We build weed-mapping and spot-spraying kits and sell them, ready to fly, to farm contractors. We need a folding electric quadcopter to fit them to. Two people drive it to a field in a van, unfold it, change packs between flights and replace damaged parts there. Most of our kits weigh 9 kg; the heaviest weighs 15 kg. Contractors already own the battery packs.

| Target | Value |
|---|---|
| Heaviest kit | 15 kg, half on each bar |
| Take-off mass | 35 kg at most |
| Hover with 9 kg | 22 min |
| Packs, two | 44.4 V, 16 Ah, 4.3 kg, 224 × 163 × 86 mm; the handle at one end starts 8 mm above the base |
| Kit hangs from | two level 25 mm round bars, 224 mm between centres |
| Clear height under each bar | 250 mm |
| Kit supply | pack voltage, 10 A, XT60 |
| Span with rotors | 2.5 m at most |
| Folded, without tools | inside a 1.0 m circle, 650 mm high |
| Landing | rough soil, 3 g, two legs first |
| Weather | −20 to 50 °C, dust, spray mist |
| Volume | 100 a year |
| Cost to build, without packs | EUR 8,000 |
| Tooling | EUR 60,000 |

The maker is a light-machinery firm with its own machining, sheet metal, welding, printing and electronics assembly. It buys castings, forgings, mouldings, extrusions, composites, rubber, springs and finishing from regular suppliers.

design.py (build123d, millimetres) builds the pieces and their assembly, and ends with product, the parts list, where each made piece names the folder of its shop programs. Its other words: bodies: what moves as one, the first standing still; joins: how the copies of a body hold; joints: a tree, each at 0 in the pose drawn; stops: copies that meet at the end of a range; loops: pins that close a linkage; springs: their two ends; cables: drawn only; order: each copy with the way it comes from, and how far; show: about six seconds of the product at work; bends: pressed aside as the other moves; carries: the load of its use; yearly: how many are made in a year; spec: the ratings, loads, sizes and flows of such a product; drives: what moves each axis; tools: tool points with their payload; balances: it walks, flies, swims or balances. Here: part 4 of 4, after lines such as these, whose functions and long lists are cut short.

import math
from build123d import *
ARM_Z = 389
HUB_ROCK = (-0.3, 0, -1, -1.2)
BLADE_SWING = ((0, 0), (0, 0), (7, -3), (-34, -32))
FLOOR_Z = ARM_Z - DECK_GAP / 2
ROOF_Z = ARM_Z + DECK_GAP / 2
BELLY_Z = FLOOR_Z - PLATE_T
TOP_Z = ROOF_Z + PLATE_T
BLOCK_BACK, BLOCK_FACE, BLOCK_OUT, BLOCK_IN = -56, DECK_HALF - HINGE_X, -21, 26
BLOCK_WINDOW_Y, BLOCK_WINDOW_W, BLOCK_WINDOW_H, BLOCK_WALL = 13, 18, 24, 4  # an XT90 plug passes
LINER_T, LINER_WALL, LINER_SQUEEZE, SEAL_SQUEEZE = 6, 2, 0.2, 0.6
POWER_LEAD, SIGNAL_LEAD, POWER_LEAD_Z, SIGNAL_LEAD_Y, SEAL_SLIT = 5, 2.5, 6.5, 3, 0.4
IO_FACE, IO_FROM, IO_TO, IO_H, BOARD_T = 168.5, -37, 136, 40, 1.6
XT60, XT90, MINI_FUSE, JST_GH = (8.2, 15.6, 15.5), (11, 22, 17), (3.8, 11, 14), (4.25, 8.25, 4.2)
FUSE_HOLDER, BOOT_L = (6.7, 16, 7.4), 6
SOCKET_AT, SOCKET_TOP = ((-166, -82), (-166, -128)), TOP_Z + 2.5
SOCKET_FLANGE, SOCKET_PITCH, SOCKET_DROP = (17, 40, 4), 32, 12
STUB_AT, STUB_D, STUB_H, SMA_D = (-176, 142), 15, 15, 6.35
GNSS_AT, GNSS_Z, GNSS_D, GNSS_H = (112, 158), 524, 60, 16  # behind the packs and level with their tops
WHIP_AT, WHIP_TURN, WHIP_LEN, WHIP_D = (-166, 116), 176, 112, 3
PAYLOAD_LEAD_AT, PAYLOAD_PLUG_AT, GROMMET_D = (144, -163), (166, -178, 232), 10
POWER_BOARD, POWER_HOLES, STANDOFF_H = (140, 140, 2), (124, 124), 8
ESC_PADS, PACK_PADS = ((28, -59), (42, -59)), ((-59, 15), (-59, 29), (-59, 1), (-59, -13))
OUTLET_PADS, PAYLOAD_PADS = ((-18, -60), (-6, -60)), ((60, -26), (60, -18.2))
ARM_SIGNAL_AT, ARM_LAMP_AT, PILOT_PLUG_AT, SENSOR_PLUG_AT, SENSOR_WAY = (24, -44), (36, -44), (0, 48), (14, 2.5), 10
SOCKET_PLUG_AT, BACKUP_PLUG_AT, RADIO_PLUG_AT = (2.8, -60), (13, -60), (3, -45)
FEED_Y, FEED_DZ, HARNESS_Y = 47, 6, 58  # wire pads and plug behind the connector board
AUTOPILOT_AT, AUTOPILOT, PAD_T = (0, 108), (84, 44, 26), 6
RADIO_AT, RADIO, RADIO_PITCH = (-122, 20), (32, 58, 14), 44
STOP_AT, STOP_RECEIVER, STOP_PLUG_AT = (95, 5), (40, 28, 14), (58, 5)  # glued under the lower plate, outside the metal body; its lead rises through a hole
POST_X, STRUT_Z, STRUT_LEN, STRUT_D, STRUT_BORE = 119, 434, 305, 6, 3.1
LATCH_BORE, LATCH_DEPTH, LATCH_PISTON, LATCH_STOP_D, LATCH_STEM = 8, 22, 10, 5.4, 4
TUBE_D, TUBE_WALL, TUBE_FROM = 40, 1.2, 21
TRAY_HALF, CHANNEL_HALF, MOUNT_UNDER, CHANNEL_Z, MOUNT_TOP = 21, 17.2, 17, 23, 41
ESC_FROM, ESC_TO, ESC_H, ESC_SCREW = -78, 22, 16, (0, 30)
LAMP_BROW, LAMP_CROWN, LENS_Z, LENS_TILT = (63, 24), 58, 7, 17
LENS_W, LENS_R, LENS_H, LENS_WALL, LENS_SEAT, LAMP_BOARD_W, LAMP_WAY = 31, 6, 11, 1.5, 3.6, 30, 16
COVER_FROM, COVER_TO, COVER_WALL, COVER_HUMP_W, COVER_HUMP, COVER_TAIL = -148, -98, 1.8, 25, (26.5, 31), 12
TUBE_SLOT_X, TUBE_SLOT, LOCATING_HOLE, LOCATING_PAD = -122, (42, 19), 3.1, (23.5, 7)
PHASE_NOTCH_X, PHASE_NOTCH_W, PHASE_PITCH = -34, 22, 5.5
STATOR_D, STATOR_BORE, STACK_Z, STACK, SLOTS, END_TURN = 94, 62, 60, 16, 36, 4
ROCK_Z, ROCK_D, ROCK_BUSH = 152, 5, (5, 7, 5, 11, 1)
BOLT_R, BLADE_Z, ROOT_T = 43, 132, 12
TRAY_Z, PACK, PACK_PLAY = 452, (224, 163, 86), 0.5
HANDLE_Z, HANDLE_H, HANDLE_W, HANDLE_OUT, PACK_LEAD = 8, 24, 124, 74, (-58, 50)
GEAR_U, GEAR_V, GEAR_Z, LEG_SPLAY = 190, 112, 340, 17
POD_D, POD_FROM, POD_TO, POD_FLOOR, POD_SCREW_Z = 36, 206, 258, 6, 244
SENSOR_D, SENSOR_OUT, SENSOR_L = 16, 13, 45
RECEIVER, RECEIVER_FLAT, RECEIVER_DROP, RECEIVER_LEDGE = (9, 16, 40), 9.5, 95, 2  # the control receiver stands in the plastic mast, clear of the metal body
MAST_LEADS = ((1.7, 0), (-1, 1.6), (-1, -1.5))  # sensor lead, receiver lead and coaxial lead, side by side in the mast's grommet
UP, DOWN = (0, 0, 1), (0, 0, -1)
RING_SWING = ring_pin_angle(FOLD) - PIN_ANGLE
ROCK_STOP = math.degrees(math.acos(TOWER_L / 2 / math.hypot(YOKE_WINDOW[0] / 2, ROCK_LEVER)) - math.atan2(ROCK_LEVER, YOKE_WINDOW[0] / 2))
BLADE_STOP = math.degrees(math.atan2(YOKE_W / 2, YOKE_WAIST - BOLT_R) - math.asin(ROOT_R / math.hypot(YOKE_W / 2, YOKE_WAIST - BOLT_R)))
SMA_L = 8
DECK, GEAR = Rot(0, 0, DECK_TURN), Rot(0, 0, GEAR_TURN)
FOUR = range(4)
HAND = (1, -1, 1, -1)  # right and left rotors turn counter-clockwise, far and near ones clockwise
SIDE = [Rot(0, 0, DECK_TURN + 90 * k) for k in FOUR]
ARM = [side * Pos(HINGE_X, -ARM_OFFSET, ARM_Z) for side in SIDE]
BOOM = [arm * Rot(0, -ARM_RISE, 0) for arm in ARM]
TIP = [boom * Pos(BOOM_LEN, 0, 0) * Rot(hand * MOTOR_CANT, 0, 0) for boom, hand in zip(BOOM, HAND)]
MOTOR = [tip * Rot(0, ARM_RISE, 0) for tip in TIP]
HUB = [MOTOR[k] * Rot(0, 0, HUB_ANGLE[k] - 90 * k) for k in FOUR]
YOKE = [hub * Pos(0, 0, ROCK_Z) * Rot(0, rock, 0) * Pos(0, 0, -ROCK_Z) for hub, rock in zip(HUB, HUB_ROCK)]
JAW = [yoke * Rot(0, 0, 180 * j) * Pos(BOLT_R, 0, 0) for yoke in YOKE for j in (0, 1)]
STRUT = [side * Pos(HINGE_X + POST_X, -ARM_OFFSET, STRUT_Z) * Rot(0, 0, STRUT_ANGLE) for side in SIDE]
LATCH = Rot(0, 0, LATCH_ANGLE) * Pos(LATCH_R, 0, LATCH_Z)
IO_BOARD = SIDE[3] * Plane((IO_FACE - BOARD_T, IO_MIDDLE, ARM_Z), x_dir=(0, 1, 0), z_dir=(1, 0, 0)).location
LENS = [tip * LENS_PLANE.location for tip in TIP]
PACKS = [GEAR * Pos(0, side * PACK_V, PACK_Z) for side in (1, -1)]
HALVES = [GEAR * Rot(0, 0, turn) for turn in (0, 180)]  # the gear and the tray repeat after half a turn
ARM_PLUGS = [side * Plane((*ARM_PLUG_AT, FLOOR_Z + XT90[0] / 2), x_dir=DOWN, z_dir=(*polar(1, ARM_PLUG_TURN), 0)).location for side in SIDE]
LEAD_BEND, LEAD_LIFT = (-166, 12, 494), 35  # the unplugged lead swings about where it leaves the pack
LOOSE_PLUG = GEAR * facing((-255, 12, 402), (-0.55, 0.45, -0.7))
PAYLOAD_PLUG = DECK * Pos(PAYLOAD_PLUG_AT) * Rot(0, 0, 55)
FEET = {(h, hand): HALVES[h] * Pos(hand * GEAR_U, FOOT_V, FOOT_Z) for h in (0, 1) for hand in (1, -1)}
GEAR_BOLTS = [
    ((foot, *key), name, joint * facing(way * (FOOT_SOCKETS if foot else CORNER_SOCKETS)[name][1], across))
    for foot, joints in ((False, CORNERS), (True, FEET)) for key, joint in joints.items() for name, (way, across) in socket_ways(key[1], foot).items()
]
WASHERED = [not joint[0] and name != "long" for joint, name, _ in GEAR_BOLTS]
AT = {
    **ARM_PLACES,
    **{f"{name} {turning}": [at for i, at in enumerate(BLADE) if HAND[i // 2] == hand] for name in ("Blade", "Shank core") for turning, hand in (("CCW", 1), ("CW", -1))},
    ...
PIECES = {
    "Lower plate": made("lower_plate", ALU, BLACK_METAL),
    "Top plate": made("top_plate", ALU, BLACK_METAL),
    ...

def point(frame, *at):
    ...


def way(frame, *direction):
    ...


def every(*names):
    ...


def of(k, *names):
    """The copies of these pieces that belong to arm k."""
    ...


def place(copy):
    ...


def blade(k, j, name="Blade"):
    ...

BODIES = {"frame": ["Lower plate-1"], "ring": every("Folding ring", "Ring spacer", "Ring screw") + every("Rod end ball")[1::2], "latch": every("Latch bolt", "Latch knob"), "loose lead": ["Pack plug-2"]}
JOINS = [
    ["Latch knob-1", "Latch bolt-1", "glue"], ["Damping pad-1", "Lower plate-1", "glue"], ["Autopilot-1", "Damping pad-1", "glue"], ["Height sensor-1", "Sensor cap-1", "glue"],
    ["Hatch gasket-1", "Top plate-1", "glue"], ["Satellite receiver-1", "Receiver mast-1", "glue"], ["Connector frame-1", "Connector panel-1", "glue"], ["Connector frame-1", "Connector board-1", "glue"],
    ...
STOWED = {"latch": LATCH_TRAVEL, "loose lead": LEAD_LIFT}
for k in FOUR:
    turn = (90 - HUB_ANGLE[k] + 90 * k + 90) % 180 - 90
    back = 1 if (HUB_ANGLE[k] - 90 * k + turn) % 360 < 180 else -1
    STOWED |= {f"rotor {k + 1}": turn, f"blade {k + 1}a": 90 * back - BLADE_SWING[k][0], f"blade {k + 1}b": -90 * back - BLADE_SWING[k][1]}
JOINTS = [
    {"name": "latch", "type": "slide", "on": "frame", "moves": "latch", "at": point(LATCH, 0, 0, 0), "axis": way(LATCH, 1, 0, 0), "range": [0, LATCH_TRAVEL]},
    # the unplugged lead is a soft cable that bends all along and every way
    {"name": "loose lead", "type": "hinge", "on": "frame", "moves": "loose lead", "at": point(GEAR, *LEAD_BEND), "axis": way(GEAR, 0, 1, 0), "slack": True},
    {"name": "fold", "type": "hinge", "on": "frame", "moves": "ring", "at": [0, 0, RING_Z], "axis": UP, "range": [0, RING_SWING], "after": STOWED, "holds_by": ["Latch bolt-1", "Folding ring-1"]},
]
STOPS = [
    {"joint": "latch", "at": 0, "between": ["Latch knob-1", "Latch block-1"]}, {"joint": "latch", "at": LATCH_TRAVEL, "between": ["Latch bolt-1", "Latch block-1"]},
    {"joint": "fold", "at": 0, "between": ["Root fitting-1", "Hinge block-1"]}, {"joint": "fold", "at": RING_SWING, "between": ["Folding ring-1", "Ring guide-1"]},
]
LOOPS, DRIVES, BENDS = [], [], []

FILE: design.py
for k in FOUR:
    n, rocking = k + 1, [s * ROCK_STOP - HUB_ROCK[k] for s in (-1, 1)]
    one = lambda name: f"{name}-{n}"
    BODIES[f"arm {n}"] = of(k, "Root fitting", "Hinge bush", "Cable liner", "Root clamp screw", "Root locating screw", "Post screw", "Arm tube", "Cable sleeve", "Motor mount", "Mount clamp screw", "Locating screw", "Motor controller", "Controller screw",
                            "Lamp housing", "Lamp screw", "Lamp board", "Lamp lens", "Motor screw", "Stator carrier", "Motor stator", "Bearing outer ring", "Preload spring") + of(k, "Rod end ball")[:1]
    BODIES[f"strut {n}"] = of(k, "Strut tube", "Strut stud", "Rod end")
    BODIES[f"rotor {n}"] = of(k, "Bell cap", "Magnet ring", "Motor shaft", "Bearing inner ring", "Bearing spacer", "Shaft retainer", "Retainer screw", "Hub pedestal", "Pedestal screw", "Hub bush", "Hub bumper")
    BODIES[f"hub {n}"] = of(k, "Blade yoke", "Rocking pin", "Split pin", "Blade sleeve", "Blade bolt", "Blade nut")
    JOINTS += [
        {"name": f"arm {n}", "type": "hinge", "on": "frame", "moves": f"arm {n}", "at": point(ARM[k], 0, 0, 0), "axis": UP},
        # both ends of a strut are balls, and its rod ends are screwed in or out until the latched arm lies on its stop
        {"name": f"strut {n}", "type": "hinge", "on": f"arm {n}", "moves": f"strut {n}", "at": point(STRUT[k], 0, 0, 0), "axis": UP},
        {"name": f"rotor {n}", "type": "hinge", "on": f"arm {n}", "moves": f"rotor {n}", "at": point(MOTOR[k], 0, 0, STACK_Z + STACK / 2), "axis": way(MOTOR[k], *UP)},
        {"name": f"rock {n}", "type": "hinge", "on": f"rotor {n}", "moves": f"hub {n}", "at": point(HUB[k], 0, 0, ROCK_Z), "axis": way(HUB[k], 0, 1, 0),
         "range": rocking, "holds_by": [of(k, "Hub bumper")[0], one("Blade yoke")]},
    ]
    STOPS += [{"joint": f"rock {n}", "at": end, "between": [one("Blade yoke"), one("Hub pedestal")]} for end in rocking]
    BENDS += [[bumper, one("Blade yoke")] for bumper in of(k, "Hub bumper")]
    LOOPS.append({"between": [f"strut {n}", "ring"], "at": point(STRUT[k], STRUT_LEN, 0, 0), "axis": UP})
    # direct drive: rated by the stator's air gap, peak by 130 A at 115 KV
    DRIVES.append({"joint": f"rotor {n}", "by": [one("Motor stator"), one("Magnet ring")], "rated": 4.8, "peak": 10.8, "speed": 3600 * 6})
    for j, letter in enumerate("ab"):
        name, ends = f"blade {n}{letter}", [s * BLADE_STOP - BLADE_SWING[k][j] for s in (-1, 1)]
        bushes, ring = of(k, "Blade bush")[2 * j:2 * j + 2], of(k, "Friction ring")[j]
        BODIES[name] = [blade(k, j), blade(k, j, "Shank core"), *bushes, ring]
        JOINS += [[blade(k, j), blade(k, j, "Shank core"), "overmould"], *[[bush, blade(k, j), "press"] for bush in bushes]]
        JOINTS.append({"name": name, "type": "hinge", "on": f"hub {n}", "moves": name, "at": point(JAW[2 * k + j], 0, 0, BLADE_Z), "axis": way(YOKE[k], *UP), "range": ends,
                       "holds_by": [ring, of(k, "Blade sleeve")[j]]})
        STOPS += [{"joint": name, "at": end, "between": [blade(k, j), one("Blade yoke")]} for end in ends]
    JOINS += [
        [one("Root fitting"), one("Arm tube"), "clamp"], [one("Motor mount"), one("Arm tube"), "clamp"], [one("Cable sleeve"), one("Arm tube"), "glue"],
        [one("Lamp lens"), one("Lamp housing"), "glue"], [one("Lamp lens"), one("Lamp board"), "glue"], [one("Lamp board"), one("Lamp housing"), "glue"],  # sealed with silicone
        [one("Motor stator"), one("Stator carrier"), "glue"], [one("Magnet ring"), one("Bell cap"), "press"], [one("Motor shaft"), one("Bell cap"), "press"],
        # the lower bearing lies against its shoulder and takes the lift; the spring sets the upper one's preload while the compound cures
        *[[ring, one("Stator carrier"), "glue"] for ring in of(k, "Bearing outer ring")], *[[ring, one("Motor shaft"), "press"] for ring in of(k, "Bearing inner ring")],
        *[[bush, one("Root fitting"), "press"] for bush in of(k, "Hinge bush")], *[[bush, one("Hub pedestal"), "press"] for bush in of(k, "Hub bush")],
        [one("Cable seal"), one("Hinge block"), "press"], [one("Cable liner"), one("Root fitting"), "press"],
        *[[bumper, one("Hub pedestal"), "glue"] for bumper in of(k, "Hub bumper")], *[[stud, one("Strut tube"), "glue"] for stud in of(k, "Strut stud")],
    ]


# ---------------------------------------------------------------- order of assembly
def put(names, direction=UP, travel=60, frame=Location()):
    return {"put": [names] if isinstance(names, str) else names, "from": way(frame, *direction), "travel": travel}


def fit(names, travel=30, direction=UP):
    """Steps for copies that each come along their own axis; those that come the same way share a step."""
    ways = {}
    for copy in names:
        ways.setdefault(tuple(round(v, 4) + 0 for v in way(place(copy), *direction)), []).append(copy)
    return [put(some, direction, travel, place(some[0])) for some in ways.values()]


def first(*names):
    return {"put": list(names)}


def group(name, steps, direction, travel, frame=Location()):
    return [{"group": name, "steps": steps}, put(f"@{name}", direction, travel, frame)]


def motor_steps(k):
    one, axis = lambda name: f"{name}-{k + 1}", MOTOR[k]
    lower, upper = map(list, zip(of(k, "Bearing outer ring"), of(k, "Bearing inner ring")))
    bell = [first(one("Bell cap")), put(one("Motor shaft"), UP, 50, axis), put(one("Magnet ring"), DOWN, 20, axis)]
    return [
        first(one("Stator carrier")), put(one("Preload spring"), UP, 15, axis), put(upper, UP, 15, axis), put(one("Bearing spacer"), DOWN, 35, axis), put(lower, DOWN, 20, axis), put(one("Motor stator"), UP, 35, axis),
        *group(f"bell {k + 1}", bell, UP, 45, axis), *fit(of(k, "Shaft retainer")), *fit(of(k, "Retainer screw")),
    ]


def arm_steps(k):
    one, tip, n = lambda name: f"{name}-{k + 1}", TIP[k], k + 1
    root = [first(one("Root fitting")), *fit(of(k, "Hinge bush"), 15), *fit(of(k, "Cable liner"), 125)]
    pedestal = [first(one("Hub pedestal")), *fit(of(k, "Hub bush", "Hub bumper"), 25)]
    return [
        first(one("Motor mount")), put(one("Motor controller"), UP, 40, tip), *fit(of(k, "Controller screw")),
        put(one("Lamp housing"), (1, 0, 0), 25, tip), *fit(of(k, "Lamp screw")), *fit(of(k, "Lamp board")), *fit(of(k, "Lamp lens")),
        *group(f"motor {n}", motor_steps(k), UP, 30, MOTOR[k]), *fit(of(k, "Motor screw"), 75),
        put(one("Arm tube"), (-1, 0, 0), 130, tip), *fit(of(k, "Locating screw")), *fit(of(k, "Mount clamp screw")), put(one("Cable sleeve"), (-1, 0, 0), 370, tip),
        *group(f"root {n}", root, (-1, 0, 0), 120, tip), *fit(of(k, "Root locating screw")), *fit(of(k, "Root clamp screw")),
        *group(f"pedestal {n}", pedestal, UP, 20, HUB[k]), *fit(of(k, "Pedestal screw"), 80),
        put(one("Blade yoke"), UP, 50, HUB[k]), *fit(of(k, "Rocking pin"), 45), {"put": of(k, "Split pin"), "in_place": "opened"},
    ]


def strut_steps(k):
    steps = [first(f"Strut tube-{k + 1}"), *fit(of(k, "Strut stud"), 35, DOWN)]
    for end, ball in zip(of(k, "Rod end"), of(k, "Rod end ball")):
        steps.append(put([end, ball], (-1, 0, 0), 20, place(end)))
    return steps


def blade_steps(k, j):
    """The two blades of a rotor are paired by their moments, and the rotor is balanced with them."""
    i = 2 * k + j
    upper, lower = of(k, "Blade bush")[2 * j:2 * j + 2]
    stack = [first(blade(k, j, "Shank core")), put(blade(k, j)), *fit([lower], 15), *fit([f"Friction ring-{i + 1}"], 15), *fit([upper], 15), *fit([f"Blade sleeve-{i + 1}"])]
    return [*group(f"blade {k + 1}{'ab'[j]}", stack, (1, 0, 0), 40, JAW[i]), *fit([f"Blade bolt-{i + 1}"], 45), *fit([f"Blade nut-{i + 1}"], 12)]


def bolt_steps(*sockets):
    """Washer, bolt and nut for these sockets, each given as ((foot, half, hand), name)."""
    found = [i for i, (joint, name, _) in enumerate(GEAR_BOLTS) if (joint, name) in sockets]
    washers = [f"Gear washer-{sum(WASHERED[:i + 1])}" for i in found if WASHERED[i]]
    return [*fit(washers, 10), *fit([f"Gear bolt-{i + 1}" for i in found], 55), *fit([f"Gear nut-{i + 1}" for i in found], 18)]


def leg_steps(half, hand):
    corner = f"Left corner-{half + 1}" if hand > 0 else ("Green corner-1", "Right corner-1")[half]
    leg = f"Leg-{list(FEET).index((half, hand)) + 1}"
    return [
        first(f"{'Left' if hand > 0 else 'Right'} foot-{half + 1}"), *fit([leg], 45), put(corner, UP, 45, place(leg)),
        *bolt_steps(((True, half, hand), "leg"), ((False, half, hand), "leg")),
    ]


def end_frame_steps(half):
    legs = (half, 1), (1 - half, -1)
    return [
        *leg_steps(*legs[0]), put([f"Cross rail-{half + 1}", f"Cross skid-{half + 1}"], (0, -1, 0), 55, HALVES[half]),
        *group(f"leg {half + 1}", leg_steps(*legs[1]), (0, -1, 0), 55, HALVES[half]), *bolt_steps(*[((foot, *leg), "cross") for foot in (False, True) for leg in legs]),
    ]


GEAR_STEPS = [
    *end_frame_steps(0), put(every("Long rail", "Long skid"), (-1, 0, 0), 50, GEAR), *group("end frame", end_frame_steps(1), (-1, 0, 0), 50, GEAR),
    *bolt_steps(*[(joint, name) for joint, name, _ in GEAR_BOLTS if name == "long"]),
]
MAST_STEPS = [
    first("Sensor mast-1"), *fit(every("Mast insert")[:3]), put("Control receiver-1", UP, RECEIVER_DROP + 10),
    put("Sensor cap-1", DOWN, 35), *fit(every("Sensor cap screw")), put("Height sensor-1", DOWN, 45),
]
CONNECTOR_STEPS = [
    first("Connector board-1"), *fit(every("Power outlet", "Outlet fuse", "Signal socket")), put("Connector frame-1", UP, 30, IO_BOARD), put("Connector panel-1", UP, 30, IO_BOARD),
    *fit(every("Connector board screw")), *fit(every("Connector board nut"), 12),
]
LATCH_STEPS = [first("Latch block-1"), *fit(every("Latch spring"), 30, DOWN), *fit(every("Latch bolt"), 45, DOWN), *fit(every("Latch knob"), 15)]
GNSS_STEPS = [first("Receiver mast-1"), *fit(every("Mast insert")[3:]), put("Satellite receiver-1")]
ROOF_STEPS = [
    first("Top plate-1"), put(every("Hatch standoff"), DOWN, 10), put("Hatch gasket-1"), put("Grommet-3", UP, 15), put([*every("Tray truss", "Tray pillar"), "Receiver antenna-1"]), *fit(every("Truss screw", "Pillar screw")), *fit(["Antenna nut-2"]),
    *group("receiver mast", GNSS_STEPS, UP, 30), *fit(every("Mast screw")[3:]), *group("latch", LATCH_STEPS, (1, 0, 0), 60, LATCH), *fit(every("Latch screw")),
]
SEAL_PATH = ((8, (-1, 0, 0)), (40, (0, 1, 0)), (60, (1, 0, 0)))
# The pack sockets, the arm sockets and the connector board are soldered to the power board's leads on the bench, and go in with it.
# Each arm comes with its leads threaded and plugged: they pass the hinge block, and meet the harness through the open sides and the hatch.
ORDER = [
    first("Lower plate-1"), put(every("Grommet")[:2], UP, 15), put(["Whip antenna-1", "Stop receiver-1"], DOWN, 20), *fit(["Antenna nut-1"]),
    put(every("Hinge block", "Column", "Standoff", "Telemetry radio", "Damping pad", "Arm socket")),
    *fit(every("Lower block screw", "Column screw", "Standoff screw", "Radio screw")),
    *[step for i, saddle in enumerate(every("Green saddle", "Saddle")) for step in group(f"saddle {i + 1}", [first(saddle), *fit(every("Saddle insert")[2 * i:2 * i + 2])], DOWN, 30)],
    *group("mast", MAST_STEPS, DOWN, 30), *fit(every("Saddle screw") + every("Mast screw")[:3]),
    put(every("Power board", "Autopilot")), *fit(every("Power board screw")), put(every("Payload plug", "Plug boot"), DOWN, 30), {"put": every("Cable tie"), "in_place": "tied"},
    *group("roof", ROOF_STEPS, UP, 40), *fit(every("Upper block screw")),
    {"put": every("Pack socket"), "path": [[0, 0, -8], [50 * v for v in way(SIDE[2], 1, 0, 0)]]}, *fit(every("Socket screw")),
    put(every("Guide sleeve")), put(every("Ring guide")), put("Folding ring-1", UP, 50), put(every("Guide washer")), *fit(every("Guide screw")),
    *[step for k in FOUR for step in (*group(f"arm {k + 1}", arm_steps(k), (1, 0, 0), 60, ARM[k]), *fit(of(k, "Hinge pin"), 65), *fit(of(k, "Hinge cap"), 10), *fit(of(k, "Hinge cap screw")))],
    *[{"put": [plug], "path": [[12 * v for v in way(place(plug), *UP)], [0, 0, 10], [90 * v for v in way(side, 1, 0, 0)]]} for plug, side in zip(every("Arm plug"), SIDE)],
    *[{"put": [seal], "path": [[length * v for v in way(side, *move)] for length, move in SEAL_PATH]} for seal, side in zip(every("Cable seal"), SIDE)],
    *[put(panel, (1, 0, 0), 30, side) for panel, side in zip(every("Side panel"), SIDE)], *group("connector panel", CONNECTOR_STEPS, (1, 0, 0), 40, SIDE[3]), *fit(every("Panel screw")),
    put("Hatch-1"), *fit(every("Hatch screw")),
    *group("gear", GEAR_STEPS, DOWN, 170), *[put([pin, bail], UP, 65, place(pin)) for pin, bail in zip(every("Lock pin"), every("Lock bail"))],
    put(every("Ring spacer")), *[step for k in FOUR for step in group(f"strut {k + 1}", strut_steps(k), UP, 40)], *fit(every("Post screw", "Ring screw")),
    put("Pack tray-1"), *fit(every("Tray screw")), put(every("Tray rail")), *fit(every("Rail screw")),
    *[{"put": [nut], "path": [[0, 0, -7], [60 * v for v in way(half, 0, 1, 0)]]} for nut, half in zip(every("Rail nut"), HALVES)],
    put(every("Pack mat")), put(every("Flight pack")), put(every("Pack strap"), UP, 100), *fit(every("Stud spacer")), *fit(every("Stud washer")), *fit(every("Stud screw")),
    put("Pack plug-1", UP, 14), put("Pack plug-2", (-1, 0, 0), 40),
    *[step for k in FOUR for j in (0, 1) for step in blade_steps(k, j)],
]

# ---------------------------------------------------------------- cables
def cable(d, colour, *stations):
    """Each station: a body, a frame, a point in it and, if the run doesn't give it, a direction."""
    spots = [Vector(point(frame, *at)) for _, frame, at, *_ in stations]
    through = []
    for i, (body, frame, _, *heading) in enumerate(stations):
        run = sum(((b - a).normalized() for a, b in zip(spots[max(i - 1, 0):i + 1], spots[max(i - 1, 0) + 1:i + 2])), Vector())
        through.append([body, list(spots[i]), way(frame, *heading[0]) if heading else list(run.normalized())])
    return {"d": d, "finish": f"{colour} rubber", "through": through}


def on_frame(frame, *points):
    return [("frame", frame, *(p if isinstance(p[0], tuple) else (p,))) for p in points]


RED, ALONG = "#c8281e", (1, 0, 0)
CORES = ((RED, -1), ("black", 1))  # plus lies on the square side of every XT plug and socket, minus on the bevelled one
POWER_TOP = FLOOR_Z + STANDOFF_H + POWER_BOARD[2]
PILOT_Z = FLOOR_Z + PAD_T + 7


def arm_cables(k):
    arm, cables = f"arm {k + 1}", []

    def from_board(pad, z):
        return on_frame(SIDE[k], ((*pad, POWER_TOP), (0.4, -0.7, 0.6)), (pad[0] + 44, -104 + z, ARM_Z + 4 + z), (132, -147, ARM_Z + z))

    def through_hinge(y, z):  # through the seal, past the pin and into the tube, where the slack of the fold slides
        seal = (BLOCK_BACK + LINER_T / 2, BLOCK_WINDOW_Y + y, 0 if y else z)
        return ("frame", ARM[k], seal, (1, -0.3, 0)), (arm, BOOM[k], (TUBE_FROM - LINER_T / 2, 4.5, z), (1, -0.4, 0)), (arm, BOOM[k], (70, -4, z), ALONG)

    def to_controller(y):
        return (arm, TIP[k], (COVER_FROM - 30, y, 0), ALONG), (arm, TIP[k], (TUBE_SLOT_X - 2, y, 17), (1, 0, 0.45)), (arm, TIP[k], (COVER_TO, y, 25.3), (1, 0, 0.15)), (arm, TIP[k], (ESC_FROM, y, 29), (1, 0, 0.15))

    for pad, (_, s) in zip(ESC_PADS, CORES):  # plus and minus, parted by a plug inside the body
        cables += [
            cable(POWER_LEAD, "black", *on_frame(SIDE[k], ((*pad, POWER_TOP), (0.6, -0.6, 0.5)), (pad[0] + 32, -88 + 3 * s, POWER_TOP + 8)), ("frame", ARM_PLUGS[k], (0, 5 * s, -XT90[2]), UP)),
            cable(POWER_LEAD, "black", ("frame", ARM_PLUGS[k], (0, 5 * s, XT90[2]), UP), *through_hinge(0, POWER_LEAD_Z * s), *to_controller(-5.5 * s)),
        ]
    cables += [  # CAN and lamp
        cable(SIGNAL_LEAD, "black", *from_board(ARM_SIGNAL_AT, 1.5), *through_hinge(SIGNAL_LEAD_Y, 1.5), *to_controller(0)),
        cable(SIGNAL_LEAD, "black", *from_board(ARM_LAMP_AT, -1.5), *through_hinge(-SIGNAL_LEAD_Y, -1.5), (arm, TIP[k], (COVER_FROM, 0, -6), ALONG), (arm, TIP[k], (20, 0, LENS_Z), ALONG), (arm, LENS[k], (0, 0, -LENS_SEAT), UP)),
    ]
    for y in (-PHASE_PITCH, 0, PHASE_PITCH):
        cables.append(cable(POWER_LEAD, "black", (arm, MOTOR[k], (-38, y, STACK_Z - END_TURN), (-0.5, 0, -1)), (arm, MOTOR[k], (-53, y, 45), (-1, 0, -0.35)), (arm, TIP[k], (ESC_FROM + 3, y, CHANNEL_Z + ESC_H), (-1, 0, -0.9))))
    return cables


def pack_cables():
    end, (lead_v, lead_z) = -PACK[0] / 2, PACK_LEAD
    cables = []
    for colour, s in CORES:
        plug = (SOCKET_AT[0][0], SOCKET_AT[0][1] + 5 * s, SOCKET_TOP + XT90[2])
        cables += [
            cable(6, colour, ("frame", PACKS[1], (end, lead_v - 4 * s, lead_z), (-1, 0, 0)),
                  *on_frame(GEAR, (-176 - 4 * s, -128 - 4 * s, 499), (-197, -88, 487 + 4 * s), (-197, -52, 485 + 4 * s), (-190 + 4 * s, -13, 508)),
                  ("frame", DECK, (*plug[:2], 478), DOWN), ("frame", DECK, plug, DOWN)),
            cable(6, colour, ("frame", PACKS[0], (end, lead_v - 4 * s, lead_z), (-1, 0, 0)), ("frame", GEAR * Pos(0, 4 * s, 0), LEAD_BEND),
                  ("loose lead", GEAR, (-206, 10 + 6 * s, 446 + 5 * s)), ("loose lead", LOOSE_PLUG, (0, 5 * s, 0), UP)),
        ]
    for i, (x, y) in enumerate(SOCKET_AT):
        for (colour, s), pad in zip(CORES, PACK_PADS[2 * i:]):
            cables.append(cable(6, colour, *on_frame(DECK, ((x, y + 5 * s, ROOF_Z - SOCKET_DROP), DOWN), ((x + 24, y + 5 * s + 8, 381), (1, 0.5, 0)), (-100, pad[1] - 24, 388), ((*pad, POWER_TOP), (1, 0.3, -0.5)))))
    return cables


def body_cables():
    px, py = AUTOPILOT_AT
    left, right, front = px - AUTOPILOT[0] / 2, px + AUTOPILOT[0] / 2, py - AUTOPILOT[1] / 2
    back, radio_top = BOARD_T - IO_FACE, FLOOR_Z + RADIO[2]
    (rx, ry), (sensor, control, coaxial), receiver = RADIO_AT, MAST_LEADS, AT["Control receiver"][0]

    def up_the_mast(at):  # through the grommet and the middle of the power board
        return on_frame(DECK, ((*at, BELLY_Z - 4), UP), ((*at, POWER_TOP + 2), UP))

    cables = [
        # main and second supply of the autopilot; supplies of radio and signal sockets
        cable(3, "black", *on_frame(DECK, ((*PILOT_PLUG_AT, POWER_TOP), (0, 0.3, 1)), (0, 64, 388), ((px, front, PILOT_Z), (0, 1, -0.2)))),
        cable(3, "black", *on_frame(DECK, ((*BACKUP_PLUG_AT, POWER_TOP), (0, 0.3, 1)), ((20, -30, 398), (0, 1, 0)), ((20, 45, 398), (0, 1, 0)), ((px + 20, front, PILOT_Z), (0, 1, -0.2)))),
        cable(2.5, "black", *on_frame(DECK, ((*RADIO_PLUG_AT, POWER_TOP), (0, -0.2, 1)), ((-15, -72, 406), (-1, 0, 0)), (-95, -30, 406), ((rx, ry - 8, radio_top), (-0.3, 0.6, -0.7)))),
        cable(2.5, "black", *on_frame(DECK, ((*SOCKET_PLUG_AT, POWER_TOP), (0, -0.6, 1)), (20, -100, 396), ((HARNESS_Y, back, ARM_Z - 8), (0, -1, 0)))),
        # signals of control receiver, radio, satellite receiver, signal sockets and height sensor
        cable(2.5, "black", ("frame", receiver, (0, 4, RECEIVER[2]), UP), *up_the_mast(control), *on_frame(DECK, ((-8, 18, 393), (-0.4, 1, 0)), (-20, 55, 392), ((px - 20, front, PILOT_Z), (0, 1, -0.2)))),
        cable(2.5, "black", *on_frame(DECK, ((left, py - 8, PILOT_Z), (-1, 0, 0)), (-95, 76, 398), ((rx, ry + 8, radio_top), (-0.3, -0.6, -0.7)))),
        cable(4, "black", *on_frame(DECK, ((right, py + 12, PILOT_Z), ALONG), (92, 146, 383), ((*GNSS_AT, ROOF_Z - 4), UP), ((*GNSS_AT, GNSS_Z), UP))),
        cable(5, "black", *on_frame(DECK, ((right, py - 12, PILOT_Z), ALONG), (84, 50, 404), (88, -90, 406), ((HARNESS_Y, back, ARM_Z), (0, -1, 0)))),
        cable(3, "black", *on_frame(DECK, ((0, 0, POD_FROM + SENSOR_L - SENSOR_OUT), UP), ((*sensor, BELLY_Z - RECEIVER_DROP), UP)), *up_the_mast(sensor),
              *on_frame(DECK, ((10, 0, POWER_TOP + 24), ALONG), ((*SENSOR_PLUG_AT, POWER_TOP), (-0.3, 0, -1)))),
        # supply and stop line of the stop receiver
        cable(2.5, "black", *on_frame(DECK, ((*STOP_AT, BELLY_Z), UP), ((77, 5, 388), (-1, 0, 0)), ((*STOP_PLUG_AT, POWER_TOP), (-0.3, 0, -1)))),
        # coaxial leads of the whip and the stub antenna
        cable(2, "black", *on_frame(DECK, ((rx - 8, ry + 20, radio_top), (-0.3, 0.6, 0.7)), (-155, 90, 392), ((*WHIP_AT, BELLY_Z + SMA_L), DOWN))),
        cable(2, "black", ("frame", receiver, (0, -4, RECEIVER[2]), UP), *up_the_mast(coaxial),
              *on_frame(DECK, ((-18, 5, 397), (-1, 0.7, 0.2)), (-90, 95, 405), ((-155, 134, 392), (-1, 0.4, 0)), ((*STUB_AT, TOP_Z - SMA_L), UP))),
    ]
    for (colour, s), pad, feed in zip(CORES, OUTLET_PADS, PAYLOAD_PADS):
        x, y = PAYLOAD_LEAD_AT
        cables += [
            cable(4, colour, *on_frame(DECK, ((*pad, POWER_TOP), (0, -1, 0.6)), (pad[0] + 24, -112, 385 + 4 * s), ((FEED_Y, back, ARM_Z + FEED_DZ * s), (0, -1, 0)))),
            cable(3, colour, *on_frame(DECK, ((*feed, POWER_TOP), (1, -0.6, 0.6)), (118, -60 + 3 * s, 384), (150 + 2 * s, -125, 390), ((x, y + 1.6 * s, FLOOR_Z + 6), DOWN), ((x, y + 1.6 * s, BELLY_Z - 4), DOWN), (x + 17, y - 8 + 2 * s, 300)),
                  ("frame", PAYLOAD_PLUG, (0, 3.6 * s, XT60[2] + BOOT_L), DOWN)),
        ]
    return cables


# Supply rails
#   44.4 V (50.4 V full), 110 A in hover with the full payload and 250 A for 10 s: two packs in parallel, 8 AWG leads, XT90 plugs and sockets
#     (55 A each in that hover), power board. Both packs are plugged in for flight, charged alike; their own boards guard against a short.
#   44.4 V, 27 A each in that hover and 60 A at the controller's limit: power board, XT90 plug, twisted 10 AWG pair through hinge and tube, motor controller.
#     Three short 10 AWG phase leads to each stator, in the rotor's wash: 45 A in that hover, 80 A at full thrust, 130 A while the rotor speeds up.
#   44.4 V, fused at 30 A: 12 AWG pair to the connector board and its three outlets, each fused at 15 A. 44.4 V, fused at 15 A: hanging payload lead. All blade fuses are rated 58 V.
#   12 V, 0.35 A of 0.5 A: converter with its own fuse; one cable to each lamp board, one down the mast to the height sensor.
#   5 V main, 0.9 A of 3 A: converter with its own fuse; autopilot, and from there control receiver and satellite receiver only.
#   5 V second, 1.6 A of 3 A: converter with its own fuse; radio, stop receiver, the autopilot's second input, and the signal sockets behind a 0.75 A resetting fuse.
# Signals: the autopilot commands each controller over CAN, through the power board and one cable an arm, and reads pack voltage and current there.
#   Place and heading come over CAN from the receiver on its mast, about 150 mm from the nearest power lead.
#   The control receiver has its own antenna in the plastic mast under the body, and the stub on the top plate as its second.
#   Signal plugs on the power board, JST GH, have one pin-out for each size: 2 pins lamps, 3 stop receiver, 4 the second 5 V, 5 height sensor, 6 CAN and stop line, 9 autopilot.
#   The rotors have no brake or encoder: the controllers sense the phases. The radio's kill command stops them through the autopilot,
#   the hand-held stop through a line of its own to all four stop inputs, and the pack plugs isolate.
CABLES = [*[lead for k in FOUR for lead in arm_cables(k)], *pack_cables(), *body_cables()]

PAYLOAD_KG = 15
STRAIGHT = {f"blade {k + 1}{letter}": -BLADE_SWING[k][j] for k in FOUR for j, letter in enumerate("ab")}


def spinning(turns):
    return {f"rotor {k + 1}": HAND[k] * 360 * turns for k in FOUR}


def rocked(angle):
    return {f"rock {k + 1}": HAND[k] * angle - HUB_ROCK[k] for k in FOUR}


product = {
    "name": "Folding heavy-lift quadcopter drone for crop work",
    "yearly": 100,
    "pieces": PIECES,
    "bodies": BODIES,
    "joins": JOINS,
    "joints": JOINTS,
    "stops": STOPS,
    "loops": LOOPS,
    "bends": BENDS,
    "springs": [{"copy": "Latch spring-1", "from": ["frame", point(LATCH, LATCH_DEPTH, 0, 0)], "to": ["latch", point(LATCH, LATCH_PISTON, 0, 0)]}],
    "drives": DRIVES,
    # the payload hangs from both long rails, half on each, and leaves the middle free for the height sensor
    "tools": [{"on": rail, "at": point(half, 0, GEAR_V, GEAR_Z), "payload_kg": PAYLOAD_KG / 2} for rail, half in zip(every("Long rail"), HALVES)],
    "carries": [{"on": every("Long rail"), "newtons": round(PAYLOAD_KG * 9.81)}],
    "balances": True,
    "cables": CABLES,
    "order": ORDER,
    "show": [
        {"light": True, "seconds": 0.3},
        {"move": {**spinning(1), **STRAIGHT}, "seconds": 0.8},
        {"move": {**spinning(4), **rocked(3)}, "seconds": 1.1, "steady": True},
        {"move": {**spinning(7), **rocked(-3)}, "seconds": 1.1, "steady": True},
        {"move": {**{name: turns + STOWED[name] for name, turns in spinning(8).items()}, **rocked(0)}, "seconds": 0.8},
        {"move": {name: value for name, value in STOWED.items() if not name.startswith("rotor")}, "seconds": 1},
        {"move": {"fold": RING_SWING}, "seconds": 1.6},
        {"move": {"latch": 0}, "seconds": 0.2},
    ],
    "spec": {"grams": 20800, "volts": 44.4, "watts": 3800, "run_hours": 0.37, "rpm": 3600, "use": "outdoor", "celsius": [-20, 50]},
}
